We sell science toys under our own brand and have them made under contract. Parents and teachers ask us for something that shows a child what sunlight can do, with no battery to buy or change. We want a solar-powered convertible robot kit: one body from which a child of eight or more builds eight models in turn. This order covers the common body and the first model, a walking, long-necked dinosaur. The body must leave places for the other seven.

It is played with on tables and smooth floors and outdoors in dry sun. The child should see part of the drive at work from outside, turn the solar panel toward the sun and find that it stays there. The model must come apart again undamaged for the next build. Nothing outside the kit mates with it.

The maker is a contract toy factory with its own tool room, plastics, printing and packing lines. It has regular suppliers of metal parts, springs, rubber, textiles, card, motors and electronics.

| Need | Target or limit |
|---|---|
| Volume | 100,000 a year |
| Dinosaur as built | at most 110 long, 80 wide, 120 mm high |
| Mass | at most 60 g |
| Supply | sunlight only: 1.5 V, 0.12 W in full sun |
| Walking | at least 300 mm in a minute, full sun, smooth table |
| Standing | stays up on a 10° slope, facing any way |
| Aiming the panel | at least 40° in all, by hand; holds its angle standing and walking, also after a year |
| Building | each joint made and parted by hand with at most 40 N; no tool but a small screwdriver |
| Toy safety | EN 71-1 and ASTM F963, age 8 and over |

# The design

**What 80 mA can lift**

The supply sets everything else. 0.12 W at 1.5 V is 80 mA, in full sun only. I take a coreless motor of 6 × 12 mm, wound for 1.2 V, with a free speed of 14,000 rpm. I reckon on 0.8 mN·m per ampere above the 20 mA that it needs to turn itself, so it gives 0.8 × 0.06 = 0.048 mN·m.

The worst load on the legs is the whole toy hanging on one crank. At the 60 g limit that is 0.59 N, and with a throw of 8.4 mm it takes 4.9 mN·m. Four spur stages pass about two thirds of the torque. With 8 to 36 teeth and then three times 10 to 38, the ratio is 4.5 × 3.8³ = 247, and the stalled output is 0.048 × 247 × 0.66 = 7.8 mN·m. I rate it at 5. Leaving out one stage gives 65 to 1 and about 2.3 mN·m, which can't lift the toy. A worm gear would save wheels, but at 35% efficiency the same ratio gives 4.1 mN·m, also too little. The output turns at 14,000 / 247 = 57 rpm unloaded.

The stages have module 0.5. Set in a row, their axes and end gears would take 11 + 3 × 12 + 2.7 + 9.9 = 60 mm, and the body is 55 mm long. So I fold the train onto two 2 mm steel shafts, 12 mm apart. The yellow and orange gears run loose on a fixed shaft. The red gear runs loose on the output shaft, beside the output gear that is pressed to it. The motor lies across the body behind them. This puts the heavy pieces aft, where they load the rear feet.

**Legs and a waddle**

Four cranked legs would be the obvious walker. The rear pivots lie 37.5 mm from the output, and a rear crank must turn the same way as the front one, so each flank would need two idlers and another crank gear, six more gears in all. Instead each flank is a four-bar linkage. An L-shaped link hangs on the crank: its 21 mm arm is the front leg, and its 48 mm arm rocks the rear leg about a fixed pivot. The rocker is 17.7 mm long, so the rear leg swings asin(8.4 / 17.7) = 28° each way. Shortest plus longest member is 8.4 + 50.0, less than 48 + 17.7, so the crank can turn right round.

The two cranks stand opposed. The toy then rolls about 15° each way, 16.8 mm of height difference over a 60 mm track, and lifts one front foot while it pushes with the other. The output shaft has a hexagon at each end, formed in line, which keeps the flanks in step.

The gears on the flanks are module 1 and open to view. A 12-tooth gear on each shaft end drives a 12-tooth crank gear and a 24-tooth large gear. In the dinosaur the large gear carries no load; it shows the drive at work. Flanges on both neighbours overlap the small gear by more than 2 mm and keep it from working off. They stand 0.9 mm clear of its face, because gears rock on plain pins.

**One plug and one pin**

The child rebuilds this toy many times. Tapping screws at ten pivots would wear out their plastic holes, so only the closed gearbox has a screw. Most other joints are of two kinds. One is a hexagon plug, 4.4 across flats and 3.6 long, in a socket that grips on three ribs, 0.03 mm tight. Ribs can be adjusted in the mould without touching the rest of the socket. I expect 15 to 35 N on or off. The other is a pivot pin: hexagon shank, collar, a 4.7 journal in a 4.9 hole, and a split head that snaps through. Ramps of 30° on both sides of the head let it in and out. With a split 1.2 wide that would take about 30 N, and 60 N for a link, which sits on two pins. So the split is 1.8 wide. Each half is then 1.45 thick instead of 1.75, and a pin takes 30 × (1.45 / 1.75)³ = 17 N.

On the body, four plugs are separate studs trapped in the seam. A plug moulded onto one shell would have to cross the parting line. The belly frame sits on two of the studs. If it gripped both, it could take 70 N, so only its rear socket, the one nearer the legs' pivots, has ribs. The front one just keeps the frame from turning. Further sockets in the flanks and roof wait for the other models.

**Holding the panel to the sun**

The panel is a bought 40 × 30 mm piece, taped in a tray that tilts from 26° down to 19° up. Panel and tray weigh about 9.5 g. At the low end their weight acts 16 mm behind the hinge: 0.093 N × 16 = 1.5 mN·m. A detent would hold more, but only in steps. I use friction: a slit in the acetal arm leaves a 1.6 mm leaf that spreads the two trunnions in the body's lugs with 8 N. With a friction of 0.2, on both sides of a 3.9 mm bore, that holds 0.2 × 2 × 8 × 1.95 = 6.2 mN·m when new.

**Materials and moulds**

At 100,000 a year every plastic piece is injection moulded. Shells, legs, tray and figure are ABS, which is tough and takes colour. Gears, pins and the tray arm are acetal, for sliding and spring. The tail is acetal too: it is a third denser than ABS and lies mostly behind the rear legs' pivots. Chest, neck, head and jaw are thin, mostly with walls of 1.0 to 1.1 mm against 1.3 in the body, so that the front feet carry little. Draft is mostly 0.6 to 1.0°. Only the belly frame and the head need slides. The shafts are cold-heading steel, nickel plated: one cut from wire, the other headed with a collar that places its gear.

**Leads and order of assembly**

Panel and motor come wired together, so the child solders nothing and can't swap the poles. The wired motor drops through the tray's window before the panel is taped down. A rib nips the two leads, they hang in a slack loop behind the body, and a notch in the seam pinches them again.

The left shell lies flat and takes the output shaft, round shaft, orange, red and yellow gears, studs and tray arm. The motor goes into a split sleeve in the right shell; then the body closes on three pegs and one 2 × 8 screw. Tray, tail and belly frame follow, then the flanks, chest, neck and head. One crank goes on with its boss toward its small gear and the other with its boss away, which sets them opposed. For service the right flank's gears and legs come off first; then the one screw opens the gearbox.

**Against the brief**

- Volume: met by the choice of processes; moulded, headed and bought pieces all suit 100,000 a year.
- Size: met, at 94 × 69 × 107 mm with a front leg at its lowest.
- Mass: met on paper at 50 g, to be weighed.
- Supply: met, 1.5 V and 0.12 W. At half sun the current falls to 40 mA and the torque to a third, so it may stand still. That is the price of having no battery.
- Walking: to be tested. I expect 14 to 26 mm a turn. If a load of 3 mN·m slows the output to 57 × (1 − 3 / 7.8) = 35 rpm, the low figure gives 490 mm in a minute. For part of each turn both front feet are down and one scrubs.
- Slope: to be tested. I estimate that it tips at 17°, nose down.
- Panel travel: met, 45°.
- Panel holding: met when new and standing, 6.2 mN·m against 1.5; walking when new is to be tested. Standing after a year is to be tested too: acetal relaxes, and the loosest fit may then hold only 1.8 mN·m against 1.5. Footfalls on a hard floor can then make it creep, by up to 16° in ten strides. I count that as missed for walking with an aged hinge. A stiffer leaf would be harder on the lugs. So a small steel spring must do the spreading in place of the acetal leaf, because steel hardly relaxes. Its force has to be worked out from the footfalls and from what the lugs can bear, and it adds a bought piece.
- Joint forces: to be tested. The belly frame grips by the ribs of one socket only, which makes 35 N at most; whether it stays on in play has to be tested. Each link snaps on two pins and takes about 2 × 17 = 34 N when pulled off square. That is near the limit, so the pull on a whole link has to be tested, and with such soft heads legs may come off more easily in rough play; the least pull that keeps them on has to be found as well. The other joints are estimated under 40 N each, to be tested.
- Rebuilding undamaged: not shown. Ribs and pin heads have to be joined and parted for all eight models, and their grip measured before and after.
- Tools: met, one screwdriver.
- Visible drive: met, three gears on each flank.
- Eight models: the dinosaur is designed. The body has sockets for the other seven, which are still to be proved.
- Dry sun: open. Ultraviolet light fades ABS and makes both it and acetal brittle, so stabilised grades must be chosen, and the push fits tried hot.
- EN 71-1 and ASTM F963: to be tested. The legs' edges are broken, and the small pieces call for the age mark. The open gears must be checked for pinched fingers, though stalled they press with only about 7.8 / 6 = 1.3 N.

The model that follows doesn't yet have the hinge's steel spring. That holds up its release, since the spring answers a missed target.

design.py (build123d, millimetres) builds the pieces and their assembly, and ends with product, the parts list, where each made piece names the folder of its shop programs. Its other words: bodies: what moves as one, the first standing still; joins: how the copies of a body hold; joints: a tree, each at 0 in the pose drawn; flexible: thin and springy; stops: copies that meet at the end of a range; loops: pins that close a linkage; couples: gears, screws, belts and cables; cables: drawn only; order: each copy with the way it comes from, and how far; show: about six seconds of the product at work; yearly: how many are made in a year; spec: the ratings, loads, sizes and flows of such a product; drives: what moves each axis; balances: it walks, flies, swims or balances. Part 1 of 2:

FILE: design.py
"""Eight-in-one solar robot kit, built as the walking dinosaur."""
import math
from functools import cache

from build123d import *

# Body frame: origin on the large gears' axis, X to the tail, Y up, Z out of the left flank.

# ---- What the whole kit shares
DRAFT, RIB_DRAFT = 1.0, 0.6
WALL = 1.3
GRIP = 0.03  # the kit's push fits are so much tight: 15 to 35 N on or off, so that hands part them for its other builds
RIB, RIB_HEIGHT, SOCKET_CORNER = 1.6, 0.06, 0.4  # a socket grips on ribs only, and its round corners stay clear
SHAFT_GRIP, CRUSH = 0.02, 0.1  # so much tight on a steel shaft, and where a peg's corners meet a round hole
PLAY = 0.15  # endwise, at each face of a pivot
LEAD = 0.3  # lead-in chamfers
LAND = 2.9  # a deep bore is straight for so long at its end, and drafted before that
HEX, HEX_LENGTH = 4.4, 3.6  # the kit's hexagon plug, across flats, and its length
EYE = 4.9  # the kit's running hole
EYE_LENGTH = 4.8
BOSS_R = 3.7
COLLAR, COLLAR_R = 1.0, 3.3
JOURNAL, JOURNAL_LENGTH = 4.7, EYE_LENGTH + 0.1
PIN_HEAD, PIN_HEAD_HEIGHT, PIN_SPLIT = 5.6, 1.3, 1.8
PIN_RAMP = 30  # on both sides of the head, from the axis: about 17 N closes the split and lets the pin in or out
STUD_WAIST, STUD_FLANGE, STUD_SEAT = 4.0, 6.0, 1.8  # studs trapped in the seam

# ---- Body
FLANK = 14.4  # seam to flank
FLOOR = FLANK - WALL
NOSE_X, BROW_R, CHIN_R = -23.7, 13.0, 18.7
BROW_CORNER, ROOF_END, RUMP = (NOSE_X, 7.8), (23.3, 4.5), (31.2, -15.0)
BELLY_ANGLE = 25
ROOF_SOCKET_X, ROOF_SOCKET_D, ROOF_SLIT_X, ROOF_SLIT = 11.5, 4.5, 7.7, (1.0, 4.5)
FRONT_SOCKET, REAR_SOCKET = (-17.2, -2.6), (11.9, -5.2)  # sockets for the kit's other builds
BAY_X, BAY_TOP = (5.6, 11.0), -15.0
SOCKET_DEPTH, BAY_DEPTH = 7.0, 5.5
HATCH, HATCH_SIZE, HATCH_ANGLE = (22.7, -12.4), (9.8, 7.6), 20
PANE = [(-1.7, -8.1), (3.5, -8.1), (4.6, -3.4), (1.7, -5.3), (-1.7, -5.3)]  # sunk in the flank behind the large gear
RELIEF = 0.3  # height of the flanks' ornament
SEAM = 0.25  # each half's share of the groove along the seam
HINGE, LUG_R, LUG_Z, TRUNNION = (-5.2, 9.2), 3.3, (2.8, 5.0), 3.9
CHIN_LUG, CHIN_LUG_R, CHIN_LUG_Z = (-18.7, -23.2), 2.9, (2.0, 4.0)
PEGS, PEG_D, PEG_LENGTH, PEG_POST_R = [(-17.2, -22.2), (-11.0, 4.2), (27.7, -13.6)], 1.8, 3.0, 1.85
SCREW, SCREW_D, SCREW_LENGTH, SCREW_HEAD, SCREW_SEAT = (19.3, -1.6), 2.0, 8, (3.8, 1.7), 12.2  # TAPPING 2x8
WIRE_D, WIRE_NIP, WIRE_EXIT_Y = 1.0, 0.15, -7.0
WIRE_POSTS = [(22.2, -8.0), (22.2, -13.4)]

# ---- Outside gears
PRESSURE_ANGLE = math.radians(20)
MODULE, SHIFT, BACKLASH = 1.0, 0.3, 0.1
LARGE_TEETH, SMALL_TEETH = 24, 12
LARGE_TO_OUTPUT, OUTPUT_BEARING = 18.55, -108
OUTPUT_TO_CRANK, CRANK_BEARING = 12.55, 170
GEAR_FACE, FLANGE = 21.6, 1.0  # outer face of the flanged gears
LARGE_R, LARGE_WIDTH, WINDOW_R, SPOKE, SPOKES = 13.6, 5.2, (4.3, 8.3), 2.1, 5
SPOKE_DEPTH, LARGE_RIM = 2.8, 1.3  # the large gear is hollow toward the body
SMALL_WIDTH = 4.0
# A gear can rock 2.5 degrees on its pin, so these gaps are wider than what both neighbours can move
FLANGE_GAP, BOSS_GAP = 0.9, 1.5  # flanges to the small gear's face; crank's boss to the large gear's face
CRANK_FLANGE_R, CRANK_THROW, CRANK_BLEND, CRANK_ANGLE = 7.4, 8.4, 1.0, -75
CRANK_TOP = 26.4  # end of the crank's boss, and of the rear leg's

# ---- Legs
LINK_LENGTH, LINK_WIDTH, LINK_WAIST, LINK_STEPS = 48.0, 8.1, 6.6, (21.0, 37.5)
LINK_WINDOW = (7.7, 18.4, 4.7)
FRONT_LEG, FRONT_LEG_ANGLE = 21.0, -96
PIVOT, ROCKER, REAR_LEG, REAR_WIDTH = (30.3, -28.2), 17.7, 10.5, 7.7
REAR_GAP = 1.3  # rear leg to the hatch's frame; the leg's top can lean in by 1.0 on its pin
RIM, LEG_EDGE, WAIST_EDGE = 1.2, 0.2, 0.7

# ---- Belly frame and tail: X along the belly, Z up toward the body, origin on the rear legs' pivot
FRAME_X, FRAME_HALF, FRAME_Z = (-22.0, 1.0), 11.0, (-1.0, 8.0)
FRAME_STUDS = (-7.0, -16.5)  # the frame grips only the first, so that 35 N at most parts it
SKID = [(-20.0, -11.2, FRAME_Z[0]), (-18.0, -12.6, -4.0)]  # front, rear and level of its root and of its sole
TAIL_SEAT, TAIL_EYE, TAIL_EYE_R, TAIL_EYE_HALF = 0.4, (15.6, -14.3), 2.1, 1.9
TAIL = [  # half width and outline of each segment; they step down as the neck's do
    (5.0, [(-3.0, TAIL_SEAT), (-3.0, 2.8), (3.7, 2.8), (10.4, -3.2), (4.0, -9.4), (4.0, TAIL_SEAT)]),
    (4.2, [(9.7, -3.1), (15.2, -6.0), (8.2, -13.4), (4.2, -8.6)]),
    (2.6, [(14.5, -6.0), (17.4, -11.4), (12.8, -15.0), (8.3, -12.7)])]
TAIL_RIM, TAIL_WEB = 1.7, 3.2

# ---- Gearbox, module 0.5, 247 to 1
# It lies as far aft as the body allows, to load the rear feet. With all play taken up, the contact ratio is still 1.15.
FINE, FINE_SHIFT, FINE_BACKLASH = 0.5, 0.3, 0.12  # the backlash comes off the wheels' teeth
MOTOR_TEETH, FIRST_TEETH, PINION_TEETH, WHEEL_TEETH = 8, 36, 10, 38
SHAFT_BEARING, MOTOR_BEARING = 40, -12
WHEEL_WIDTH, GEAR_GAP, END_GAP = 1.4, 0.2, 0.3
YELLOW_Z, RED_Z, ORANGE_Z, OUTPUT_GEAR_Z = 1.0, 3.2, 5.7, 7.7  # each wheel's right face; they stand further apart than they can float
OUTPUT_GEAR_WIDTH, OUTPUT_HUB_Z, ORANGE_END_Z, HUB_END_Z, HUB_R = 2.0, 11.7, 10.0, -2.0, 2.15
SHAFT_D, SHAFT_SEAT, SHAFT_BORE, SHAFT_BOSS_R = 2.0, 2.02, 2.1, 2.2
ROUND_SHAFT_Z = (-6.7, 13.3)
OUTPUT_HALF, OUTPUT_HEX, OUTPUT_HEX_LENGTH = 18.4, 1.7, 3.8
OUTPUT_COLLAR_D, OUTPUT_COLLAR = 2.8, 0.8
SHAFT_LAND = 1.5  # a bore that is pushed on by hand grips for so long, at its bottom
MOTOR_D, MOTOR_LENGTH, MOTOR_SHAFT, MOTOR_SHAFT_OUT, MOTOR_NOSE, MOTOR_Z = 6.0, 12.0, 0.8, 4.0, 2.2, 0.1
PINION_Z, PINION_CAP = 1.0, 0.8
SLEEVE_R, SLEEVE_END_Z, SLEEVE_SLOT, SLEEVE_GRIP = 4.2, -2.0, 2.8, 0.05
GATE_DIMPLE, GATE_DEPTH, HUB_GATE, WEB_GATE = 1.4, 0.4, 1.6, 3.9  # a gate's scar lies sunk, at these radii, clear of what runs
HUB_GATE_DEPTH = 0.6  # deeper in a hub's end, which is a thrust face
MOTOR_RPM = 14000

# ---- Panel, tray and arm: X to the tail, Z up, origin on the hinge
TRAY_X, TRAY_WIDTH, TRAY_Z, TRAY_FLOOR, TRAY_RIM = (-8.8, 35.2), 32.4, (9.0, 11.5), 1.2, 1.0
KEEL_X, KEEL_WIDTH, KEEL_STEP_X, KEEL_Z = (-2.8, 12.4), 4.4, -0.4, (2.8, 5.8)
TRAY_BOW = 1.8  # the rear rim hangs down in an arc
KNOB_X, KNOB_R, KNOB_Z = -4.3, 2.2, 3.2
TONGUE_X, TONGUE_THICK, TONGUE_HEIGHT = (1.0, 11.0), 2.0, 3.8
KNUCKLE_R, ARM_ELBOW, ARM_TIP = 2.6, (4.0, 1.0), (12.0, 2.5)
SLIT, SLIT_ANGLE, SLIT_ELBOW, SLIT_END, PRELOAD = 1.0, 45, 4.2, (8.0, 3.9), 0.4  # the hinge's friction spring
LEAF_HALF, LEAF_FLARE = 4.5, 1.5  # behind the lugs the leaf flares to this half width
TRUNNION_ROOM = 0.2  # along the slit, so that the leaf closes without wedging in the lugs
PANEL_X, PANEL_SIZE, PANEL_EDGE, PANEL_CROWN = 12.4, (40.0, 30.0), 2.4, 3.9
CELL_SIZE, CELL_DEPTH, FINGERS, FINGER, BUSBAR = (32.0, 22.0), 0.2, 16, 0.25, 1.4
TAPE_SIZE, TAPE_CORNER, TAPE_Y = (30.0, 8.0, 1.0), 1.0, 9.5
PAD_X, PAD_Y, PAD_D = 14.0, 1.8, 2.6  # solder pads under the panel
LEAD_RIB_X, LEAD_WINDOW_X, LEAD_WINDOW, LEAD_DROP_X = 18.0, (20.0, 32.0), 9.0, 23.5
TILT = (-26, 19)

# ---- Chest, neck and head
CHEST_Y = -7.6
CHEST_FACE, CHEST_BAR, CHEST_BAR_Y, CHEST_BAR_BACK = 6.5, 9.6, (1.1, 6.4), 3.6
CHEST_STEM, CHEST_STEM_BACK, CHEST_KNEE, CHEST_TIP = 5.0, 2.2, -2.5, (3.3, -8.7)
CHEST_VENT, CHEST_VENT_Y = (3.8, 0.9), -6.2
WING_Y, WING_SLOPE = (-1.3, 5.6), [(2.2, 0), (4.5, 1.5)]
NECK_STUD_ANGLE = 50  # above the forward direction
NECK_ROOT = (-24.0, -2.8)
NECK_RINGS = [  # top of each segment: front X, Y, tilt, depth, half width, corner chamfer
    (-25.6, 4.8, 14, 9.2, 5.9, 2.1),
    (-26.0, 13.0, 10, 8.6, 5.4, 1.8),
    (-25.4, 20.4, 3, 7.9, 4.9, 1.6),
    (-23.8, 26.6, -7, 7.1, 4.3, 1.5),
    (-21.9, 31.6, -13, 5.9, 3.7, 1.6),
    (-20.4, 36.6, -14, 6.0, 3.2, 1.6),
    (-18.3, 40.3, -12, 5.7, 2.6, 0.5)]
FRONT_WALL, SKULL_WALL = 1.0, 1.1  # chest, neck, head and jaw are thin, so that the front feet carry little
NECK_LEDGE, NECK_DRAFT = 0.5, 1.5
GUSSET, GUSSET_HALF = [(-24.6, 3.6), (-27.7, -0.9), NECK_ROOT], 2.1
HEAD, HEAD_ANGLE = (-21.3, 44.4), -12  # the head's origin is the middle of its cheek nuts
HEAD_HALF, SNOUT_HALF, SNOUT_X, HEAD_BASE = 8.0, 5.4, -12.6, -0.5
SKULL = [(-20.3, HEAD_BASE), (-20.1, 10.0), (-0.8, 10.0), (7.6, 8.2), (9.5, 4.2), (10.1, HEAD_BASE)]
EYE_AT, EYE_D, EYE_DEPTH = (-2.7, 7.9), 2.6, 0.8
CHEEK, CHEEK_Y, CHEEK_ANGLE, CHEEK_DIMPLE = 6.5, (7.05, 9.1), 10, 4.0
TENON_X, TENON_WIDTH, TENON_LENGTH, TENON_ROOM, TENON_GRIP = (4.3, 8.5), 4.0, 4.5, 0.15, 0.02
JAW = [(-16.0, -2.8), (-16.5, -4.4), (-13.2, -6.8), (2.6, -5.6), (2.6, -2.8)]
JAW_PEG_X, JAW_HOLLOW_X = -2.2, (-12.8, 1.5)


def polar(origin, distance, angle):
    return (origin[0] + distance * math.cos(math.radians(angle)), origin[1] + distance * math.sin(math.radians(angle)))


def bearing(a, b):
    return math.degrees(math.atan2(b[1] - a[1], b[0] - a[0]))


def meshed(angle, teeth, mate_teeth, direction):
    """Where a tooth of the mate stands, if this gear has one at angle and the mate lies in that direction."""
    return direction + 180 - (180 - (direction - angle) * teeth) / mate_teeth


def four_bar(crank_angle):
    """Crank pin and link pin of one flank."""
    pin = polar(CRANK, CRANK_THROW, crank_angle)
    span = math.dist(pin, PIVOT)
    opening = math.degrees(math.acos((span**2 + LINK_LENGTH**2 - ROCKER**2) / (2 * span * LINK_LENGTH)))
    return pin, polar(pin, LINK_LENGTH, bearing(pin, PIVOT) + opening)


def seat(point, angle):
    """A stud's seat in the seam: Z points out of the wall, X across the body."""
    return Location(Plane(origin=(*point, 0), x_dir=(0, 0, 1), z_dir=(*polar((0, 0), 1, angle), 0)))


def upright(point, angle=0):
    """Places a piece that is drawn with Z up in the body's middle plane."""
    return Pos(*point) * Rot(0, 0, angle) * Rot(-90, 0, 0)


# ---- Places that follow from the sizes
OUTPUT = polar((0, 0), LARGE_TO_OUTPUT, OUTPUT_BEARING)
CRANK = polar(OUTPUT, OUTPUT_TO_CRANK, CRANK_BEARING)
ROUND_SHAFT = polar(OUTPUT, FINE * (PINION_TEETH + WHEEL_TEETH) / 2, SHAFT_BEARING)
MOTOR = polar(ROUND_SHAFT, FINE * (MOTOR_TEETH + FIRST_TEETH) / 2, MOTOR_BEARING)
RATIO = FIRST_TEETH / MOTOR_TEETH * (WHEEL_TEETH / PINION_TEETH) ** 3
LARGE_Z, CRANK_Z = GEAR_FACE - LARGE_WIDTH, GEAR_FACE - EYE_LENGTH
SMALL_Z = GEAR_FACE - FLANGE - FLANGE_GAP - SMALL_WIDTH
LARGE_SEAT = GEAR_FACE - HEX_LENGTH  # where the pin's collar meets the large gear's hub
LARGE_EYE = LARGE_SEAT - COLLAR - PLAY
PINION_WIDTH = MOTOR_Z + MOTOR_SHAFT_OUT + PINION_CAP - PINION_Z
REAR_Z = FLANK + RELIEF + REAR_GAP
CRANK_SWING = math.hypot(*CRANK) - LARGE_R - 0.55  # the crank's room beside the large gear's flange
LINK_Z = CRANK_TOP + COLLAR + PLAY
TUBE_END = REAR_Z - PLAY - COLLAR
ROOF_ANGLE = bearing(BROW_CORNER, ROOF_END)
CHIN_CORNER = polar(RUMP, (NOSE_X - RUMP[0]) / math.cos(math.radians(BELLY_ANGLE)), BELLY_ANGLE)
BROW = polar(BROW_CORNER, BROW_R / math.sin(math.radians(45 + ROOF_ANGLE / 2)), ROOF_ANGLE / 2 - 45)
BELLY_GAP = math.dist(PIVOT, RUMP) * math.sin(math.radians(bearing(PIVOT, RUMP) - BELLY_ANGLE))
CHEST_SEAT = seat((NOSE_X, CHEST_Y), 180)
NECK_SEAT = seat(polar(BROW, BROW_R, 180 - NECK_STUD_ANGLE), 180 - NECK_STUD_ANGLE)
BELLY_SEATS = [seat(polar(polar(PIVOT, x, BELLY_ANGLE), BELLY_GAP, BELLY_ANGLE + 90), BELLY_ANGLE - 90) for x in FRAME_STUDS]
SEATS = [CHEST_SEAT, NECK_SEAT, *BELLY_SEATS]
HEAD_PLACE, FRAME_PLACE, TRAY_PLACE = upright(HEAD, HEAD_ANGLE), upright(PIVOT, BELLY_ANGLE), upright(HINGE)
PANEL_Z = TRAY_Z[0] + TRAY_FLOOR + TAPE_SIZE[2]
WIRE_EXIT = polar(ROOF_END, (WIRE_EXIT_Y - ROOF_END[1]) / math.sin(math.radians(bearing(ROOF_END, RUMP))), bearing(ROOF_END, RUMP))
ON_FLOOR = (Align.CENTER, Align.CENTER, Align.MIN)
HANGING = (Align.CENTER, Align.CENTER, Align.MAX)


def roof(x):
    return (x, BROW_CORNER[1] + (x - NOSE_X) * math.tan(math.radians(ROOF_ANGLE)))


def level(z):
    return Plane.XY.offset(z)


# ---- Shapes that several pieces share
@cache
def gear_outline(module, teeth, shift, backlash, first_tooth=0.0):
    """Involute spur teeth, pressure angle 20 degrees."""
    pitch = module * teeth / 2
    base, root, tip = pitch * math.cos(PRESSURE_ANGLE), pitch - module * (1.25 - shift), pitch + module * (1 + shift)

    def flank(r, side):
        roll = math.acos(min(base / r, 1))
        half = (math.pi / 2 + 2 * shift * math.tan(PRESSURE_ANGLE) - backlash / module) / teeth
        return polar((0, 0), r, side * math.degrees(half + math.tan(PRESSURE_ANGLE) - PRESSURE_ANGLE - math.tan(roll) + roll))

    foot = max(base, root - 0.05)
    with BuildSketch() as tooth:
        with BuildLine():
            for side in (1, -1):
                ThreePointArc(flank(foot, side), flank(0.6 * foot + 0.4 * tip, side), flank(tip, side))
            Line(flank(tip, 1), flank(tip, -1))
            Polyline(flank(foot, 1), flank(root - 0.3, 1), flank(root - 0.3, -1), flank(foot, -1))
        make_face()
    with BuildSketch() as gear:
        Circle(root)
        with PolarLocations(0, teeth, first_tooth):
            add(tooth.sketch)
    return gear.sketch


def fine_pinion(teeth=PINION_TEETH):
    return gear_outline(FINE, teeth, FINE_SHIFT, 0)


def fine_wheel(teeth=WHEEL_TEETH):
    return gear_outline(FINE, teeth, -FINE_SHIFT, FINE_BACKLASH)


@cache
def hex_plug(length=HEX_LENGTH, cored=False):
    """The kit's hexagon plug, from z = 0 along +Z, corners on X; it has its socket's draft."""
    with BuildPart() as plug:
        with BuildSketch():
            RegularPolygon(HEX / 2, 6, major_radius=False)
        extrude(amount=length, taper=RIB_DRAFT)
        chamfer(plug.edges().group_by(Axis.Z)[-1], LEAD)
        if cored:  # a slot across the flats, clear of the root, keeps it from sinking
            with BuildSketch(Plane.XZ):
                with Locations((0, length / 2)):
                    SlotOverall(length / 2, 1.0, rotation=90)
            extrude(amount=HEX, both=True, mode=Mode.SUBTRACT)
    return plug.part


@cache
def hex_socket(depth=HEX_LENGTH + 0.3, ribs=True):
    """The room of the kit's hexagon socket, from its mouth at z = 0 along -Z, corners on X; every other flat has a rib, unless it only guides."""
    with BuildPart() as socket:
        with BuildSketch() as mouth:
            RegularPolygon(HEX / 2 + RIB_HEIGHT, 6, major_radius=False)
            fillet(mouth.vertices(), SOCKET_CORNER)
        extrude(amount=-depth, taper=RIB_DRAFT)
        if ribs:
            with PolarLocations(HEX / 2, 3, 30):
                Box(1, RIB, depth, align=HANGING, mode=Mode.SUBTRACT)
        with BuildSketch():
            RegularPolygon((HEX - GRIP) / 2, 6, major_radius=False)
        extrude(amount=-depth, taper=RIB_DRAFT)
        with BuildSketch():
            RegularPolygon(HEX / 2 + LEAD, 6, major_radius=False)
        extrude(amount=-2 * LEAD, taper=45)
    return socket.part


@cache
def post(at, radius, root_z, tip_z, draft=RIB_DRAFT):
    """A drafted round post with that radius at its tip."""
    radii = (radius + abs(tip_z - root_z) * math.tan(math.radians(draft)), radius)
    with BuildPart() as cone:
        with Locations((*at, min(root_z, tip_z))):
            Cone(*(radii if tip_z > root_z else radii[::-1]), abs(tip_z - root_z), align=ON_FLOOR)
    return cone.part


@cache
def bore(at, diameter, mouth_z, end_z, lead=LEAD, deep=False):
    """The room of a round hole with a lead-in at its mouth."""
    way, r = math.copysign(1, end_z - mouth_z), diameter / 2
    mouth_r = r + deep * (abs(end_z - mouth_z) - LAND - lead) * math.tan(math.radians(RIB_DRAFT))
    wall = [(mouth_r + lead, mouth_z), (mouth_r, mouth_z + way * lead), *[(r, end_z - way * LAND)] * deep, (r, end_z)]
    with BuildPart() as hole:
        with BuildSketch(Plane.XZ.shift_origin((at[0], 0, 0)).offset(-at[1])):
            Polygon((0, mouth_z), *wall, (0, end_z), align=None)
        revolve(axis=Axis((*at, 0), (0, 0, 1)))
    return hole.part


def gate_dimple(hub=0.0):
    """The room of the recess round a gear's gate: in the end of its hub, or else in its back, at z = 0."""
    return post((0, HUB_GATE if hub else WEB_GATE), GATE_DIMPLE / 2 - 0.1, -hub, HUB_GATE_DEPTH - hub if hub else GATE_DEPTH, 15)


# ---- Body shells
@cache
def body_outline(inset=0.0):
    with BuildSketch() as outline:
        Polygon(BROW_CORNER, CHIN_CORNER, RUMP, ROOF_END, align=None)
        for corner, radius in ((BROW_CORNER, BROW_R), (CHIN_CORNER, CHIN_R)):
            fillet(outline.vertices().sort_by_distance((*corner, 0))[0], radius)
        if inset:
            offset(amount=-inset, kind=Kind.INTERSECTION)
    return outline.sketch


@cache
def bay_outline(grow=0.0):
    """The square socket behind the small gear; its lower side follows the belly."""
    low = [(x, RUMP[1] + (x - RUMP[0]) * math.tan(math.radians(BELLY_ANGLE)) + 2.0) for x in BAY_X]
    with BuildSketch() as outline:
        Polygon((BAY_X[0], BAY_TOP), *low, (BAY_X[1], BAY_TOP), align=None)
        fillet(outline.vertices(), 0.5)
        if grow:
            offset(amount=grow)
    return outline.sketch


@cache
def lug_outline():
    with BuildSketch() as outline:
        with Locations(HINGE):
            Circle(LUG_R)
        Polygon(polar(HINGE, LUG_R, 165), (HINGE[0] - 4.4, roof(HINGE[0] - 4.4)[1] - 0.7), (HINGE[0] + 4.3, roof(HINGE[0] + 4.3)[1] - 0.7), polar(HINGE, LUG_R, 15), align=None)
    return outline.sketch


@cache
def shell_room():
    """The inside of a half shell, round the posts and seats that both halves have."""
    with BuildPart() as room:
        extrude(body_outline(WALL), FLOOR, taper=DRAFT)
        for place in SEATS:  # a flat pad behind each stud
            with BuildSketch(level(FLOOR)):
                with Locations(Pos(place.position) * Rot(0, 0, bearing((0, 0), tuple(Plane(place).z_dir)))):
                    Rectangle(2 * (STUD_SEAT + FLOOR * math.tan(math.radians(DRAFT))), STUD_FLANGE + 1.5)
            extrude(amount=-FLOOR, taper=DRAFT, mode=Mode.SUBTRACT)
        for at in PEGS:
            add(post(at, PEG_POST_R, FLOOR, 0), mode=Mode.SUBTRACT)
        for at, z in (((0, 0), LARGE_EYE - EYE_LENGTH), (CRANK, CRANK_Z - PLAY - COLLAR - HEX_LENGTH), (FRONT_SOCKET, FLANK - SOCKET_DEPTH - RIM)):
            add(post(at, BOSS_R - 0.1, FLOOR, z), mode=Mode.SUBTRACT)
        with BuildSketch(level(FLOOR)):  # a web joins the front socket to the wall
            with Locations(Location(FRONT_SOCKET, bearing(BROW, FRONT_SOCKET))):
                Rectangle(2 * BOSS_R, EYE + 0.4, align=(Align.MIN, Align.CENTER))
        extrude(amount=-SOCKET_DEPTH + WALL - RIM, taper=DRAFT, mode=Mode.SUBTRACT)
        extrude(level(FLOOR) * bay_outline(RIM), -BAY_DEPTH + WALL - RIM, taper=DRAFT, mode=Mode.SUBTRACT)
    return room.part


@cache
def seam_notches():
    """Openings in the seam, half in each shell."""
    with BuildPart() as notches:
        with Locations(*SEATS):
            Box(STUD_WAIST + 0.1, STUD_WAIST + 0.1, 2 * STUD_SEAT + 0.6)
        with Locations(seat(roof(ROOF_SOCKET_X), 90 + ROOF_ANGLE)):
            Cylinder(ROOF_SOCKET_D / 2, 4)
        with Locations(seat(roof(ROOF_SLIT_X), 90 + ROOF_ANGLE)):
            Box(2 * ROOF_SLIT[1], ROOF_SLIT[0], 4)
        with Locations(seat(WIRE_EXIT, bearing(ROOF_END, RUMP) + 90)):  # pinches both leads
            Box(2 * (WIRE_D - WIRE_NIP), WIRE_D + 0.3, 4)
    return notches.part


@cache
def half_shell():
    with BuildPart() as shell:
        loft([body_outline(), level(FLANK) * body_outline(FLANK * math.tan(math.radians(DRAFT)))], ruled=True)
        fillet([shell.edges().sort_by_distance((*corner, FLANK / 2))[0] for corner in (RUMP, ROOF_END)], 0.9)
        fillet(shell.edges().group_by(Axis.Z)[-1], 0.5)
        chamfer(shell.edges().group_by(Axis.Z)[0], SEAM)
        # hinge lug on the roof, tow lug under the chin
        extrude(level(LUG_Z[0]) * lug_outline(), LUG_Z[1] - LUG_Z[0])
        add(bore(HINGE, TRUNNION, *LUG_Z), mode=Mode.SUBTRACT)
        with BuildSketch(level(CHIN_LUG_Z[0])):
            with Locations(CHIN_LUG):
                Circle(CHIN_LUG_R)
            with Locations(polar(CHIN_LUG, 1.0, 220)):
                Circle(0.7, mode=Mode.SUBTRACT)
        extrude(amount=CHIN_LUG_Z[1] - CHIN_LUG_Z[0])
        add(shell_room(), mode=Mode.SUBTRACT)
        add(seam_notches(), mode=Mode.SUBTRACT)
        # two slanted steps in the roof's rear corner
        with BuildSketch(Plane(Pos(*roof(0)) * Rot(0, 0, ROOF_ANGLE) * Rot(90 + DRAFT, 0, 0))):
            Polygon((16.5, 7.5), (17.5, 7.5), (20.0, 10.5), (20.0, 8.5), (21.8, 10.7), (22.0, FLANK + 1), (16.3, FLANK + 1), align=None)
        extrude(amount=RELIEF, both=True, mode=Mode.SUBTRACT)
        # seats of the large gear's pin and the crank's pin, and the sockets
        add(post((0, 0), BOSS_R - 0.1, FLANK, LARGE_EYE, DRAFT))
        add(post(CRANK, BOSS_R - 0.1, FLANK, CRANK_Z - PLAY - COLLAR, DRAFT))
        add(bore((0, 0), EYE, LARGE_EYE, 9), mode=Mode.SUBTRACT)
        with Locations(Pos(*CRANK, CRANK_Z - PLAY - COLLAR) * Rot(0, 0, 10)):
            add(hex_socket(), mode=Mode.SUBTRACT)
        add(post(FRONT_SOCKET, EYE / 2 - 0.1, FLANK, FLANK - SOCKET_DEPTH), mode=Mode.SUBTRACT)
        add(bore(REAR_SOCKET, EYE, FLANK, FLOOR, 0.1), mode=Mode.SUBTRACT)
        extrude(level(FLANK) * bay_outline(), -BAY_DEPTH, taper=DRAFT, mode=Mode.SUBTRACT)
        # ornament: hatch with its handle, vent ribs, gills, a dimple and a pane
        with BuildSketch(level(FLANK)):
            with Locations(Location(HATCH, HATCH_ANGLE)):
                Rectangle(*HATCH_SIZE)
                Rectangle(HATCH_SIZE[0] - 1.2, HATCH_SIZE[1] - 1.2, mode=Mode.SUBTRACT)
                with Locations((1.1, 6.4)):
                    with GridLocations(0, 1.05, 1, 4):
                        Rectangle(3.6, 0.5)
        extrude(amount=RELIEF)
        with BuildSketch(level(FLANK)):
            with Locations(Location(HATCH, HATCH_ANGLE)):
                with Locations((-2.5, -1.4)):
                    Rectangle(3.0, 2.6)
            with Locations(Location((-12.4, -9.8), HATCH_ANGLE)):
                with GridLocations(0, 1.05, 1, 3):
                    Rectangle(2.8, 0.5)
            with Locations((-12.8, -5.3)):
                Circle(0.75)
            Polygon(*PANE, align=None)
        extrude(amount=-RELIEF, mode=Mode.SUBTRACT)
    return shell.part


def make_left_shell():
    screw_tip = -SCREW_SEAT + WALL
    with BuildPart() as shell:
        add(half_shell())
        add(post(OUTPUT, SHAFT_BOSS_R, FLOOR, OUTPUT_HUB_Z + GEAR_GAP))
        add(bore(OUTPUT, SHAFT_BORE, OUTPUT_HUB_Z + GEAR_GAP, FLANK), mode=Mode.SUBTRACT)
        add(post(ROUND_SHAFT, SHAFT_BOSS_R, FLOOR, ORANGE_END_Z + GEAR_GAP))
        add(bore(ROUND_SHAFT, SHAFT_SEAT, ORANGE_END_Z + GEAR_GAP, ROUND_SHAFT_Z[1]), mode=Mode.SUBTRACT)
        # ends just short of the pinion, so that a knock can't drive the motor out of its sleeve
        add(post(polar(MOTOR, 0.6, MOTOR_BEARING), 1.1, FLOOR, PINION_Z + PINION_WIDTH + 2 * GEAR_GAP))
        for at in PEGS:
            add(bore(at, PEG_D, 0, PEG_LENGTH + 1, 0.2), mode=Mode.SUBTRACT)
        # the screw's post reaches across to the right flank
        add(post(SCREW, SCREW_D, FLOOR, screw_tip))
        add(bore(SCREW, 0.8 * SCREW_D, screw_tip, screw_tip + SCREW_LENGTH + 1, deep=True), mode=Mode.SUBTRACT)
        with BuildSketch(level(FLANK)):
            with Locations(SCREW):
                Circle(1.9)
        extrude(amount=-RELIEF, mode=Mode.SUBTRACT)
    return shell.part


def make_right_shell():
    motor_back = MOTOR_LENGTH - MOTOR_Z
    with BuildPart() as shell:
        add(half_shell())
        for at, end in ((OUTPUT, FLANK), (ROUND_SHAFT, -ROUND_SHAFT_Z[0] + 0.3)):
            add(post(at, SHAFT_BOSS_R - 0.1, FLOOR, GEAR_GAP - HUB_END_Z))
            add(bore(at, SHAFT_BORE if at == OUTPUT else SHAFT_SEAT, GEAR_GAP - HUB_END_Z, end, deep=True), mode=Mode.SUBTRACT)
        # split sleeve with a shoulder for the motor; the leads leave by the split
        add(post(MOTOR, SLEEVE_R, FLOOR, -SLEEVE_END_Z))
        add(bore(MOTOR, MOTOR_D - SLEEVE_GRIP, -SLEEVE_END_Z, motor_back, deep=True), mode=Mode.SUBTRACT)
        add(post(MOTOR, MOTOR_D / 2 - 0.5, motor_back, FLOOR, DRAFT), mode=Mode.SUBTRACT)
        with BuildSketch(level(FLOOR)):
            with Locations(polar(MOTOR, SLEEVE_R - 0.5, 0)):
                Rectangle(SLEEVE_R, SLEEVE_SLOT)
        extrude(amount=-FLOOR, taper=-RIB_DRAFT, mode=Mode.SUBTRACT)
        for at in WIRE_POSTS:
            add(post(at, 0.9, FLOOR, 6.0))
        with BuildSketch():  # six-sided pegs: their corners crush, so that the posts don't split
            with Locations(*PEGS):
                RegularPolygon((PEG_D + CRUSH) / 2, 6)
        extrude(amount=-PEG_LENGTH)
        chamfer(shell.edges().group_by(Axis.Z)[0], 0.2)
        # sunk seat of the screw's head
        add(post(SCREW, SCREW_HEAD[0] / 2 + WALL, FLOOR, SCREW_SEAT - WALL))
        add(post(SCREW, SCREW_HEAD[0] / 2 + 0.2, FLANK, SCREW_SEAT, DRAFT), mode=Mode.SUBTRACT)
        add(bore(SCREW, SCREW_D + 0.3, SCREW_SEAT - WALL, FLANK, 0.2), mode=Mode.SUBTRACT)
        mirror(about=Plane.XY, mode=Mode.REPLACE)
    return shell.part


def make_stud():
    """A hexagon plug on a square waist that the two shells trap between two flanges."""
    with BuildPart() as stud:
        for z in (0, -STUD_SEAT - 0.1 - COLLAR):
            with BuildSketch(level(z)):
                RectangleRounded(STUD_FLANGE, STUD_FLANGE - 0.2, 1.0)
            extrude(amount=COLLAR)
        Box(STUD_WAIST, STUD_WAIST, STUD_SEAT + 0.1, align=HANGING)
        with Locations((0, 0, COLLAR)):
            add(hex_plug(cored=True))
    return stud.part


# ---- Gearbox
def make_motor_can():
    with BuildPart() as can:
        Cylinder(MOTOR_D / 2, MOTOR_LENGTH, align=HANGING)
        fillet(can.edges().group_by(Axis.Z)[-1], 0.4)
        Cylinder(MOTOR_NOSE / 2, 0.5, align=ON_FLOOR)
        with Locations((0, 0, -MOTOR_LENGTH)):
            Cylinder(MOTOR_D / 2 - 0.5, 0.8, mode=Mode.SUBTRACT)  # the brush cap lies inside the rim
        with Locations((0, 0, 0.5)):
            Hole(MOTOR_SHAFT / 2 + 0.03, MOTOR_LENGTH - 1.5)
    return can.part


def make_motor_shaft():
    with BuildPart() as shaft:
        with Locations((0, 0, MOTOR_SHAFT_OUT)):
            Cylinder(MOTOR_SHAFT / 2, MOTOR_SHAFT_OUT + MOTOR_LENGTH - 3, align=HANGING)
        chamfer(shaft.edges().group_by(Axis.Z)[-1], 0.1)
    return shaft.part


def make_pinion():
    """Its blind bore bottoms on the shaft's tip, which keeps it 0.4 off the motor's nose."""
    bottom = PINION_WIDTH - PINION_CAP
    with BuildPart() as pinion:
        extrude(fine_pinion(MOTOR_TEETH), PINION_WIDTH)
        add(bore((0, 0), MOTOR_SHAFT + 0.2, 0, bottom - SHAFT_LAND, 0.2), mode=Mode.SUBTRACT)
        add(bore((0, 0), MOTOR_SHAFT - SHAFT_GRIP, bottom - SHAFT_LAND - 0.05, bottom, 0.15), mode=Mode.SUBTRACT)
    return pinion.part


def compound_gear(teeth, pinion_end, hub):
    """Wheel and pinion in one, loose on a 2 mm shaft; the hub spaces it from the right shell."""
    with BuildPart() as gear:
        extrude(fine_wheel(teeth), WHEEL_WIDTH)
        extrude(level(WHEEL_WIDTH) * fine_pinion(), pinion_end - WHEEL_WIDTH)
        if hub:
            add(post((0, 0), HUB_R, 0, -hub))
        add(bore((0, 0), SHAFT_BORE, pinion_end, -hub, 0.15), mode=Mode.SUBTRACT)
        add(gate_dimple(hub), mode=Mode.SUBTRACT)
    return gear.part


def make_yellow_gear():
    return compound_gear(FIRST_TEETH, ORANGE_Z - GEAR_GAP - YELLOW_Z, YELLOW_Z - HUB_END_Z)


def make_red_gear():
    return compound_gear(WHEEL_TEETH, OUTPUT_GEAR_Z - GEAR_GAP - RED_Z, RED_Z - HUB_END_Z)


def make_orange_gear():
    return compound_gear(WHEEL_TEETH, ORANGE_END_Z - ORANGE_Z, 0)


def make_output_gear():
    """Pressed over the knurl until its counterbore stops on the shaft's collar."""
    with BuildPart() as gear:
        extrude(fine_wheel(), OUTPUT_GEAR_WIDTH)
        add(post((0, 0), SHAFT_BOSS_R, OUTPUT_GEAR_WIDTH, OUTPUT_HUB_Z - OUTPUT_GEAR_Z))
        add(post((0, 0), OUTPUT_COLLAR_D / 2 + 0.15, 0, OUTPUT_COLLAR), mode=Mode.SUBTRACT)
        add(bore((0, 0), SHAFT_D - SHAFT_GRIP, OUTPUT_COLLAR, OUTPUT_HUB_Z - OUTPUT_GEAR_Z, 0.15), mode=Mode.SUBTRACT)
        add(gate_dimple(), mode=Mode.SUBTRACT)
    return gear.part


def output_shaft_profile():
    """(r, z) of the output shaft, with the collar that places its gear."""
    r, collar, z0, z1 = SHAFT_D / 2, OUTPUT_COLLAR_D / 2, OUTPUT_GEAR_Z + 0.1, OUTPUT_GEAR_Z + OUTPUT_COLLAR
    tip = [(r, OUTPUT_HALF - LEAD), (r - LEAD, OUTPUT_HALF), (0, OUTPUT_HALF)]
    return [(x, -z) for x, z in tip[::-1]] + [(r, z0), (collar, z0), (collar, z1), (r, z1)] + tip


def make_output_shaft():
    """Knurled under the output gear. The hexagons at its ends are formed in line, and keep the two flanks in step."""
    with BuildPart() as shaft:
        with BuildSketch(Plane.XZ):
            Polygon(*output_shaft_profile(), align=None)
        revolve(axis=Axis.Z)
        with BuildSketch(level(-OUTPUT_HALF), level(OUTPUT_HALF - OUTPUT_HEX_LENGTH)):
            Circle(SHAFT_D)
            RegularPolygon(OUTPUT_HEX / 2, 6, major_radius=False, mode=Mode.SUBTRACT)
        extrude(amount=OUTPUT_HEX_LENGTH, mode=Mode.SUBTRACT)
    return shaft.part


def make_round_shaft():
    """Shut in between the blind seats of the two shells."""
    with BuildPart() as shaft:
        Cylinder(SHAFT_D / 2, ROUND_SHAFT_Z[1] - ROUND_SHAFT_Z[0], align=ON_FLOOR)
        chamfer(shaft.edges().filter_by(GeomType.CIRCLE), 0.2)
    return shaft.part


def make_screw():
    with BuildPart() as screw:
        with BuildSketch(Plane.XZ):
            r, head = SCREW_D / 2, SCREW_HEAD[0] / 2
            Polygon((0, -SCREW_LENGTH), (0.2, -SCREW_LENGTH), (r, 1.6 - SCREW_LENGTH), (r, 0), (head, 0), (head, 0.96), (1.3, 1.66), (0, 1.66), align=None)
        revolve(axis=Axis.Z)
        with BuildSketch(level(SCREW_HEAD[1])):
            Rectangle(2.0, 0.45)
            Rectangle(0.45, 2.0)
        extrude(amount=-0.9, mode=Mode.SUBTRACT)
    return screw.part


# ---- Outside gears and pins
def make_hex_end():
    """Pushed on the output shaft's hexagon, flats in line with its own, until it bottoms; z = 0 is the small gear's seat."""
    foot, bottom = SMALL_Z - FLANK - END_GAP, OUTPUT_HALF - SMALL_Z
    with BuildPart() as end:
        add(hex_plug(SMALL_WIDTH))
        add(post((0, 0), 3.0, 0, -foot, DRAFT))
        # the bore's grip, guide and lead-in
        for larger, depth, taper in ((-SHAFT_GRIP, foot + bottom, 0), (0.1, foot + bottom - SHAFT_LAND, 0), (2 * LEAD, LEAD, 45)):
            with BuildSketch(level(-foot)):
                RegularPolygon((OUTPUT_HEX + larger) / 2, 6, major_radius=False)
            extrude(amount=depth, taper=taper, mode=Mode.SUBTRACT)
    return end.part


def make_small_gear():
    with BuildPart() as gear:
        extrude(gear_outline(MODULE, SMALL_TEETH, SHIFT, BACKLASH, first_tooth=180 / SMALL_TEETH), SMALL_WIDTH)
        with Locations(Rot(180, 0, 0)):
            add(hex_socket(SMALL_WIDTH), mode=Mode.SUBTRACT)
        add(gate_dimple(), mode=Mode.SUBTRACT)
    return gear.part


def make_large_gear():
    with BuildPart() as gear:
        extrude(gear_outline(MODULE, LARGE_TEETH, SHIFT, BACKLASH, first_tooth=180 / LARGE_TEETH), LARGE_WIDTH - FLANGE)
        add(post((0, 0), LARGE_R, LARGE_WIDTH - FLANGE, LARGE_WIDTH, DRAFT))
        fillet(gear.edges().group_by(Axis.Z)[-1], 0.4)
        with BuildSketch() as windows:
            Circle(WINDOW_R[1])
            Circle(WINDOW_R[0], mode=Mode.SUBTRACT)
            with PolarLocations(WINDOW_R[1], SPOKES):
                Rectangle(2 * WINDOW_R[1], SPOKE - 0.2, mode=Mode.SUBTRACT)
        extrude(amount=LARGE_WIDTH, taper=DRAFT, mode=Mode.SUBTRACT)
        with BuildSketch():
            Circle(MODULE * (LARGE_TEETH / 2 - 1) - LARGE_RIM)
        extrude(amount=LARGE_WIDTH - SPOKE_DEPTH, taper=DRAFT, mode=Mode.SUBTRACT)
        add(post((0, 0), WINDOW_R[0] - 0.1, LARGE_WIDTH - SPOKE_DEPTH, LARGE_SEAT - LARGE_Z, DRAFT))
        with Locations(Pos(0, 0, LARGE_SEAT - LARGE_Z) * Rot(180, 0, 0)):
            add(hex_socket(), mode=Mode.SUBTRACT)
    return gear.part


def make_crank_gear():
    flange_z, top = EYE_LENGTH - FLANGE, CRANK_TOP - CRANK_Z
    with BuildPart() as gear:
        with BuildSketch(level(flange_z)) as web:
            Circle(CRANK_FLANGE_R)
            with Locations((CRANK_THROW, 0)):
                Circle(BOSS_R)
            fillet([v for v in web.vertices() if abs(v.Y) > 1], 4.0)
        extrude(amount=FLANGE)
        with BuildSketch(Plane.XZ.shift_origin((CRANK_THROW, 0, 0))) as boss:  # it blends into the flange
            Polygon((0, flange_z), (2 * BOSS_R, flange_z), (2 * BOSS_R, EYE_LENGTH), (BOSS_R - 0.05, EYE_LENGTH), (BOSS_R - 0.15, top), (0, top), align=None)
            fillet(boss.vertices().sort_by_distance((BOSS_R, EYE_LENGTH, 0))[0], CRANK_BLEND)
        revolve(axis=Axis((CRANK_THROW, 0, 0), (0, 0, 1)))
        extrude(web.sketch, top - flange_z, mode=Mode.INTERSECT)
        # the boss is cut back where it passes over the large gear's flange
        with BuildSketch(level(flange_z)):
            Circle(2 * CRANK_SWING)
            Circle(CRANK_SWING, mode=Mode.SUBTRACT)
        extrude(amount=FLANGE + BOSS_GAP, mode=Mode.SUBTRACT)
        with Locations((CRANK_THROW, 0, top)):
            add(hex_socket(top - flange_z), mode=Mode.SUBTRACT)
        extrude(gear_outline(MODULE, SMALL_TEETH, SHIFT, BACKLASH), flange_z)
        add(bore((0, 0), EYE, 0, EYE_LENGTH), mode=Mode.SUBTRACT)
    return gear.part


def make_pivot_pin():
    """Hexagon shank, collar, journal and a split head, which snaps through an eye and is pulled back out over its ramp."""
    ramp = (PIN_HEAD - JOURNAL) / 2 / math.tan(math.radians(PIN_RAMP))
    head_z = COLLAR + JOURNAL_LENGTH + ramp
    with BuildPart() as pin:
        with BuildSketch(level(head_z)) as head:
            SlotOverall(PIN_HEAD, JOURNAL)
        extrude(amount=PIN_HEAD_HEIGHT, taper=PIN_RAMP)
        extrude(head.sketch, -2 * ramp, taper=PIN_RAMP)
        Cylinder(JOURNAL / 2, head_z, align=ON_FLOOR)
        Cylinder(COLLAR_R, COLLAR, align=ON_FLOOR)
        with Locations(Rot(180, 0, 0)):
            add(hex_plug(cored=True))
        with Locations((0, 0, COLLAR + 0.1)):
            Box(PIN_SPLIT, 2 * COLLAR_R, head_z + PIN_HEAD_HEIGHT, align=ON_FLOOR, mode=Mode.SUBTRACT)
    return pin.part


# ---- Legs
@cache
def link_outline(inset=0.0):
    with BuildSketch() as outline:
        SlotCenterPoint(polar((0, 0), FRONT_LEG / 2, FRONT_LEG_ANGLE), (0, 0), LINK_WIDTH - 2 * inset)
        Rectangle(LINK_STEPS[0] - inset, LINK_WIDTH - 2 * inset, align=(Align.MIN, Align.CENTER))
        Rectangle(LINK_LENGTH, LINK_WAIST - 2 * inset, align=(Align.MIN, Align.CENTER))
        with Locations((LINK_LENGTH, 0)):
            Rectangle(LINK_LENGTH - LINK_STEPS[1] - inset, LINK_WIDTH - 2 * inset, align=(Align.MAX, Align.CENTER))
            Circle(LINK_WIDTH / 2 - inset)
    return outline.sketch


def make_left_link():
    """Front leg and coupler in one; smooth outside, hollow toward the body."""
    x0, x1, height = LINK_WINDOW
    with BuildPart() as link:
        with BuildSketch(Plane.YZ.offset(LINK_STEPS[0] - 1)) as waist:
            Trapezoid(LINK_WAIST, EYE_LENGTH - RELIEF, 90 - DRAFT, align=(Align.CENTER, Align.MIN))
            fillet(waist.vertices().group_by(Axis.Y)[-1], WAIST_EDGE)
        extrude(amount=LINK_STEPS[1] - LINK_STEPS[0] + 2)
        with BuildSketch():
            add(link_outline())
            with Locations((sum(LINK_STEPS) / 2, 0)):
                Rectangle(LINK_STEPS[1] - LINK_STEPS[0], LINK_WIDTH, mode=Mode.SUBTRACT)
        extrude(amount=EYE_LENGTH, taper=DRAFT)
        chamfer(link.edges().group_by(Axis.Z)[-1], LEG_EDGE)
        with BuildSketch():
            add(link_outline(RIM))
            with Locations((0, 0), (LINK_LENGTH, 0)):
                Circle(BOSS_R, mode=Mode.SUBTRACT)
            Rectangle(x1 + RIM + 0.5, LINK_WIDTH, align=(Align.MIN, Align.CENTER), mode=Mode.SUBTRACT)
        extrude(amount=EYE_LENGTH - WALL - 0.1, taper=DRAFT, mode=Mode.SUBTRACT)
        with BuildSketch():  # core-out between the eye and the window
            with Locations(((BOSS_R + x0 - RIM) / 2, 0)):
                Rectangle(x0 - RIM - BOSS_R, LINK_WIDTH - 2 * RIM)
        extrude(amount=EYE_LENGTH - WALL - 0.1, taper=DRAFT, mode=Mode.SUBTRACT)
        with BuildSketch():
            with Locations(((x0 + x1) / 2, 0)):
                RectangleRounded(x1 - x0, height + 0.2, 0.4)
        extrude(amount=EYE_LENGTH, taper=DRAFT, mode=Mode.SUBTRACT)
        for x in (0, LINK_LENGTH):
            add(bore((x, 0), EYE, 0, EYE_LENGTH), mode=Mode.SUBTRACT)
    return link.part


def make_right_link():
    with BuildPart() as link:
        add(make_left_link())
        mirror(about=Plane.XY, mode=Mode.REPLACE)
    return link.part


def make_rear_leg():
    """X runs from the pivot to the link's pin; the boss there stands out to the link."""
    top = CRANK_TOP - REAR_Z
    with BuildPart() as leg:
        with BuildSketch():
            SlotCenterPoint(((ROCKER - REAR_LEG) / 2, 0), (ROCKER, 0), REAR_WIDTH)
        extrude(amount=EYE_LENGTH, taper=DRAFT)
        chamfer(leg.edges().group_by(Axis.Z)[-1], LEG_EDGE)
        add(post((ROCKER, 0), BOSS_R - 0.1, 0, top, DRAFT))
        with BuildSketch():  # hollow toward the body
            SlotCenterPoint(((ROCKER - REAR_LEG) / 2, 0), (ROCKER, 0), REAR_WIDTH - 2 * RIM)
            with Locations((0, 0), (ROCKER, 0)):
                Circle(BOSS_R, mode=Mode.SUBTRACT)
        extrude(amount=EYE_LENGTH - WALL, taper=DRAFT, mode=Mode.SUBTRACT)
        add(post((ROCKER, 0), HEX / 2 - 0.2, 0, top - HEX_LENGTH - 0.3, DRAFT), mode=Mode.SUBTRACT)
        with Locations((ROCKER, 0, top)):
            add(hex_socket(), mode=Mode.SUBTRACT)
        add(bore((0, 0), EYE, 0, EYE_LENGTH), mode=Mode.SUBTRACT)
    return leg.part

# ---- Belly frame and tail
def make_belly_frame():
    x0, x1 = FRAME_X
    top = BELLY_GAP - COLLAR
    with BuildPart() as frame:
        with BuildSketch() as plan:
            with Locations(((x0 + x1) / 2, 0)):
                RectangleRounded(x1 - x0, 2 * FRAME_HALF, 1.0)
        extrude(amount=FRAME_Z[1], taper=DRAFT)
        extrude(plan.sketch, FRAME_Z[0], taper=DRAFT)
        with BuildSketch(level(FRAME_Z[1])):  # open at the top and toward the tail
            with Locations((x0 + WALL, 0)):
                Rectangle(x1 - x0 + 2, 2 * (FRAME_HALF - WALL), align=(Align.MIN, Align.CENTER))
        extrude(amount=TAIL_SEAT - FRAME_Z[1], taper=DRAFT, mode=Mode.SUBTRACT)
        for side in (1, -1):
            with BuildSketch(Plane.XZ.offset(side * (FRAME_HALF - WALL))):
                Circle(BOSS_R)
            extrude(amount=side * (TUBE_END - FRAME_HALF + WALL))
            for (front, rear, z), thickness in zip(SKID, (WALL, WALL - 0.1)):
                with BuildSketch(level(z)):
                    with Locations(((front + rear) / 2, side * (FRAME_HALF - WALL / 2 - 0.1))):
                        Rectangle(rear - front, thickness)
            loft(ruled=True)
        with BuildSketch():  # a web joins the front post to the wall
            with Locations((x0 + WALL / 2, 0)):
                Rectangle(FRAME_STUDS[1] - x0, HEX + WALL, align=(Align.MIN, Align.CENTER))
        extrude(amount=FRAME_Z[1] - 0.4, taper=DRAFT)
        for side in (1, -1):  # blind sockets: wall and floor stay whole behind the tubes
            with Locations(Pos(0, side * TUBE_END, 0) * Rot(-90 * side, 0, 0)):
                add(hex_socket(), mode=Mode.SUBTRACT)
        for x in FRAME_STUDS:  # posts up to the body's studs
            add(post((x, 0), BOSS_R + 0.1, 0, top))
            with Locations(Pos(x, 0, top) * Rot(0, 0, 90)):
                add(hex_socket(ribs=x == FRAME_STUDS[0]), mode=Mode.SUBTRACT)
            add(post((x, 0), 2.6, FRAME_Z[0], top - HEX_LENGTH - 0.3), mode=Mode.SUBTRACT)
        add(post((0, 0), BOSS_R, TAIL_SEAT, TAIL_SEAT - HEX_LENGTH))
        with Locations((0, 0, TAIL_SEAT)):
            add(hex_socket(), mode=Mode.SUBTRACT)
    return frame.part


def make_tail():
    """Three segments, pocketed from both sides, and an eye at the tip; it offsets the neck and head."""
    with BuildPart() as tail:
        with BuildSketch(Plane.XZ):
            with Locations(TAIL_EYE):
                Circle(TAIL_EYE_R)
        extrude(amount=TAIL_EYE_HALF, both=True)
        for half, corners in TAIL:
            with BuildSketch(Plane.XZ):
                Polygon(*corners, align=None)
            extrude(amount=half, both=True, taper=DRAFT)
        for half, corners in TAIL:
            for side in (1, -1):
                with BuildSketch(Plane.XZ.offset(side * half)):
                    Polygon(*corners[-4:], align=None)
                    offset(amount=-TAIL_RIM, kind=Kind.INTERSECTION)
                extrude(amount=side * (TAIL_WEB / 2 - half), taper=DRAFT, mode=Mode.SUBTRACT)
        with BuildSketch(Plane.XZ):
            with Locations(TAIL_EYE):
                Circle(TAIL_EYE_R - WALL)
        extrude(amount=HEX, both=True, mode=Mode.SUBTRACT)
        with Locations(Pos(0, 0, TAIL_SEAT + 0.1) * Rot(180, 0, 0)):
            add(hex_plug(HEX_LENGTH + 0.1, cored=True))
    return tail.part


# ---- Panel, tray and arm
def make_tray_arm():
    """A slit makes its underside a leaf, which spreads both trunnions in their lugs with 8 N; drawn relaxed."""
    elbow, half = polar((0, 0), SLIT_ELBOW, SLIT_ANGLE), LUG_Z[0] - PLAY
    with BuildPart() as arm:
        with BuildSketch(Plane.XZ):
            Circle(KNUCKLE_R)
            Polygon(polar((0, 0), KNUCKLE_R, -45), ARM_ELBOW, ARM_TIP, (ARM_TIP[0], KEEL_Z[1]), (KEEL_STEP_X, KEEL_Z[1]), (KEEL_STEP_X, 0), align=None)
        extrude(amount=half, both=True)
        with BuildSketch(Plane.XZ):
            with Locations(polar((0, 0), PRELOAD / 2, SLIT_ANGLE - 90)):
                SlotOverall(TRUNNION + PRELOAD, TRUNNION - TRUNNION_ROOM, rotation=SLIT_ANGLE - 90)
        extrude(amount=LUG_Z[0] + 1.5, both=True)
        chamfer(arm.edges().group_by(Axis.Y)[0] + arm.edges().group_by(Axis.Y)[-1], LEAD)
        with Locations((sum(TONGUE_X) / 2, 0, KEEL_Z[1])):
            Box(TONGUE_X[1] - TONGUE_X[0] + GRIP, TONGUE_THICK + GRIP, TONGUE_HEIGHT, align=ON_FLOOR)
        chamfer(arm.edges().group_by(Axis.Z)[-1], LEAD)
        with BuildSketch(Plane.XZ) as slit:
            for start, end in ((polar((0, 0), -2 * KNUCKLE_R, SLIT_ANGLE), elbow), (elbow, SLIT_END)):
                SlotCenterPoint(Vector(start) / 2 + Vector(end) / 2, end, SLIT)
        extrude(amount=LUG_Z[1], both=True, mode=Mode.SUBTRACT)
        for side in (1, -1):  # the leaf is widest at its root, where it bends most
            with BuildSketch(Plane.XZ.offset(side * half)):
                Polygon(ARM_ELBOW, ARM_TIP, (ARM_TIP[0], KEEL_Z[1]), (ARM_ELBOW[0], KEEL_Z[1]), align=None)
                add(slit.sketch_local, mode=Mode.SUBTRACT)
            extrude(amount=side * (LEAF_HALF - half), taper=RIB_DRAFT)
        with BuildSketch():
            Polygon((ARM_ELBOW[0], half), (ARM_ELBOW[0] + LEAF_FLARE, LEAF_HALF), (ARM_ELBOW[0], LEAF_HALF), align=None)
            mirror(about=Plane.XZ)
        extrude(amount=KEEL_Z[1], dir=(0, 0, 1), mode=Mode.SUBTRACT)
    return arm.part


def make_tray():
    x0, x1 = TRAY_X
    floor_top = TRAY_Z[0] + TRAY_FLOOR
    with BuildPart() as tray:
        with BuildSketch(level(TRAY_Z[0])):
            with Locations((x1 - 0.05, 0)):
                Rectangle(TRAY_FLOOR, TRAY_WIDTH, align=(Align.MAX, Align.CENTER))
        extrude(amount=-TRAY_BOW - 0.1, taper=DRAFT)
        with BuildSketch(Plane.YZ):
            with BuildLine():
                bow = SagittaArc((TRAY_WIDTH / 2 - 0.5, TRAY_Z[0]), (0.5 - TRAY_WIDTH / 2, TRAY_Z[0]), TRAY_BOW)
                Line(bow @ 0, bow @ 1)
            make_face()
        extrude(amount=x1, mode=Mode.INTERSECT)
        with BuildSketch(level(TRAY_Z[1])):
            with Locations(((x0 + x1) / 2, 0)):
                RectangleRounded(x1 - x0, TRAY_WIDTH, 0.4)
        extrude(amount=TRAY_Z[0] - TRAY_Z[1], taper=DRAFT)
        with BuildSketch(level(TRAY_Z[1])):
            with Locations(((x0 + x1) / 2, 0)):
                Rectangle(x1 - x0 - 2 * TRAY_RIM, TRAY_WIDTH - 2 * TRAY_RIM)
        extrude(amount=floor_top - TRAY_Z[1], taper=DRAFT, mode=Mode.SUBTRACT)
        # keel with a round knob at its front
        with BuildSketch(level(TRAY_Z[0])):
            with Locations((sum(KEEL_X) / 2, 0)):
                Rectangle(KEEL_X[1] - KEEL_X[0], KEEL_WIDTH + 0.2)
        extrude(amount=KEEL_Z[0] - TRAY_Z[0], taper=RIB_DRAFT)
        with Locations((KEEL_STEP_X - 0.2, 0, KEEL_Z[1])):
            Box(20, 10, KEEL_Z[1], align=(Align.MIN, Align.CENTER, Align.MAX), mode=Mode.SUBTRACT)
        with BuildSketch(Plane.YZ.offset(KNOB_X)):
            with Locations((0, KNOB_Z)):
                Circle(KNOB_R)
        extrude(amount=KEEL_X[0] - KNOB_X + 0.1)
        fillet(tray.faces().filter_by(Axis.X).sort_by_distance((KNOB_X, 0, KNOB_Z))[0].edges(), LEAD)
        # slot for the arm's tongue, and a window over the knob
        with Locations((sum(TONGUE_X) / 2, 0, KEEL_Z[1])):
            Box(TONGUE_X[1] - TONGUE_X[0], TONGUE_THICK, TONGUE_HEIGHT + 0.3, align=ON_FLOOR, mode=Mode.SUBTRACT)
        for a, b, width, z in ((*TONGUE_X, TONGUE_THICK + 0.2, KEEL_Z[1] + TONGUE_HEIGHT), (KNOB_X - 0.3, KEEL_X[0], KEEL_WIDTH + 0.6, TRAY_Z[0])):
            with BuildSketch(level(floor_top)):
                with Locations(((a + b) / 2, 0)):
                    Rectangle(b - a + 0.1, width)
            extrude(amount=z - floor_top, taper=RIB_DRAFT, mode=Mode.SUBTRACT)
        # a rib nips the leads against the panel; their window lets the wired motor through, with its pinion
        with Locations((LEAD_RIB_X, 0, floor_top)):
            Box(WALL, LEAD_WINDOW, WIRE_NIP, align=ON_FLOOR)
        with BuildSketch(level(floor_top)):
            with Locations((sum(LEAD_WINDOW_X) / 2, 0)):
                RectangleRounded(LEAD_WINDOW_X[1] - LEAD_WINDOW_X[0], LEAD_WINDOW, 2.0)
        extrude(amount=-TRAY_FLOOR, mode=Mode.SUBTRACT)
    return tray.part


def make_tape_pad():
    with BuildPart() as pad:
        with BuildSketch():
            RectangleRounded(*TAPE_SIZE[:2], TAPE_CORNER)
        extrude(amount=TAPE_SIZE[2])
    return pad.part


@cache
def collector_lines():
    with BuildSketch(level(PANEL_CROWN)) as lines:
        with GridLocations(0, CELL_SIZE[1] / FINGERS, 1, FINGERS):
            Rectangle(CELL_SIZE[0] - 1.0, FINGER)
        with Locations((CELL_SIZE[0] / 2 - BUSBAR / 2 - 0.4, 0)):
            Rectangle(BUSBAR, CELL_SIZE[1] - 0.6)
    return lines.sketch


def make_panel_board():
    """The board with its poured epoxy, which falls away to the edges."""
    with BuildPart() as board:
        for plane, length, flat, mode in ((Plane.XZ, PANEL_SIZE[0], CELL_SIZE[0], Mode.ADD), (Plane.YZ, PANEL_SIZE[1], CELL_SIZE[1], Mode.INTERSECT)):
            with BuildSketch(plane):
                with BuildLine():
                    Polyline((length / 2, PANEL_EDGE), (length / 2, 0), (0, 0))
                    top = Line((0, PANEL_CROWN), (flat / 2, PANEL_CROWN))
                    TangentArc(top @ 1, (length / 2, PANEL_EDGE), tangent=(1, 0))
                    mirror(about=Plane.YZ)
                make_face()
            extrude(amount=PANEL_SIZE[0], both=True, mode=mode)
        with Locations((0, 0, PANEL_CROWN)):
            Box(*CELL_SIZE, CELL_DEPTH, align=HANGING, mode=Mode.SUBTRACT)
        with Locations((PAD_X - PANEL_X, PAD_Y), (PAD_X - PANEL_X, -PAD_Y)):
            Cylinder(PAD_D / 2, 0.1, align=ON_FLOOR, mode=Mode.SUBTRACT)
    return board.part


def make_panel_cells():
    with BuildPart() as cells:
        with Locations((0, 0, PANEL_CROWN)):
            Box(*CELL_SIZE, CELL_DEPTH, align=HANGING)
        extrude(collector_lines(), -CELL_DEPTH / 2, mode=Mode.SUBTRACT)
    return cells.part


def make_panel_conductors():
    with BuildPart() as conductors:
        extrude(collector_lines(), -CELL_DEPTH / 2)
        with Locations((PAD_X - PANEL_X, PAD_Y), (PAD_X - PANEL_X, -PAD_Y)):
            Cylinder(PAD_D / 2, 0.1, align=ON_FLOOR)
    return conductors.part
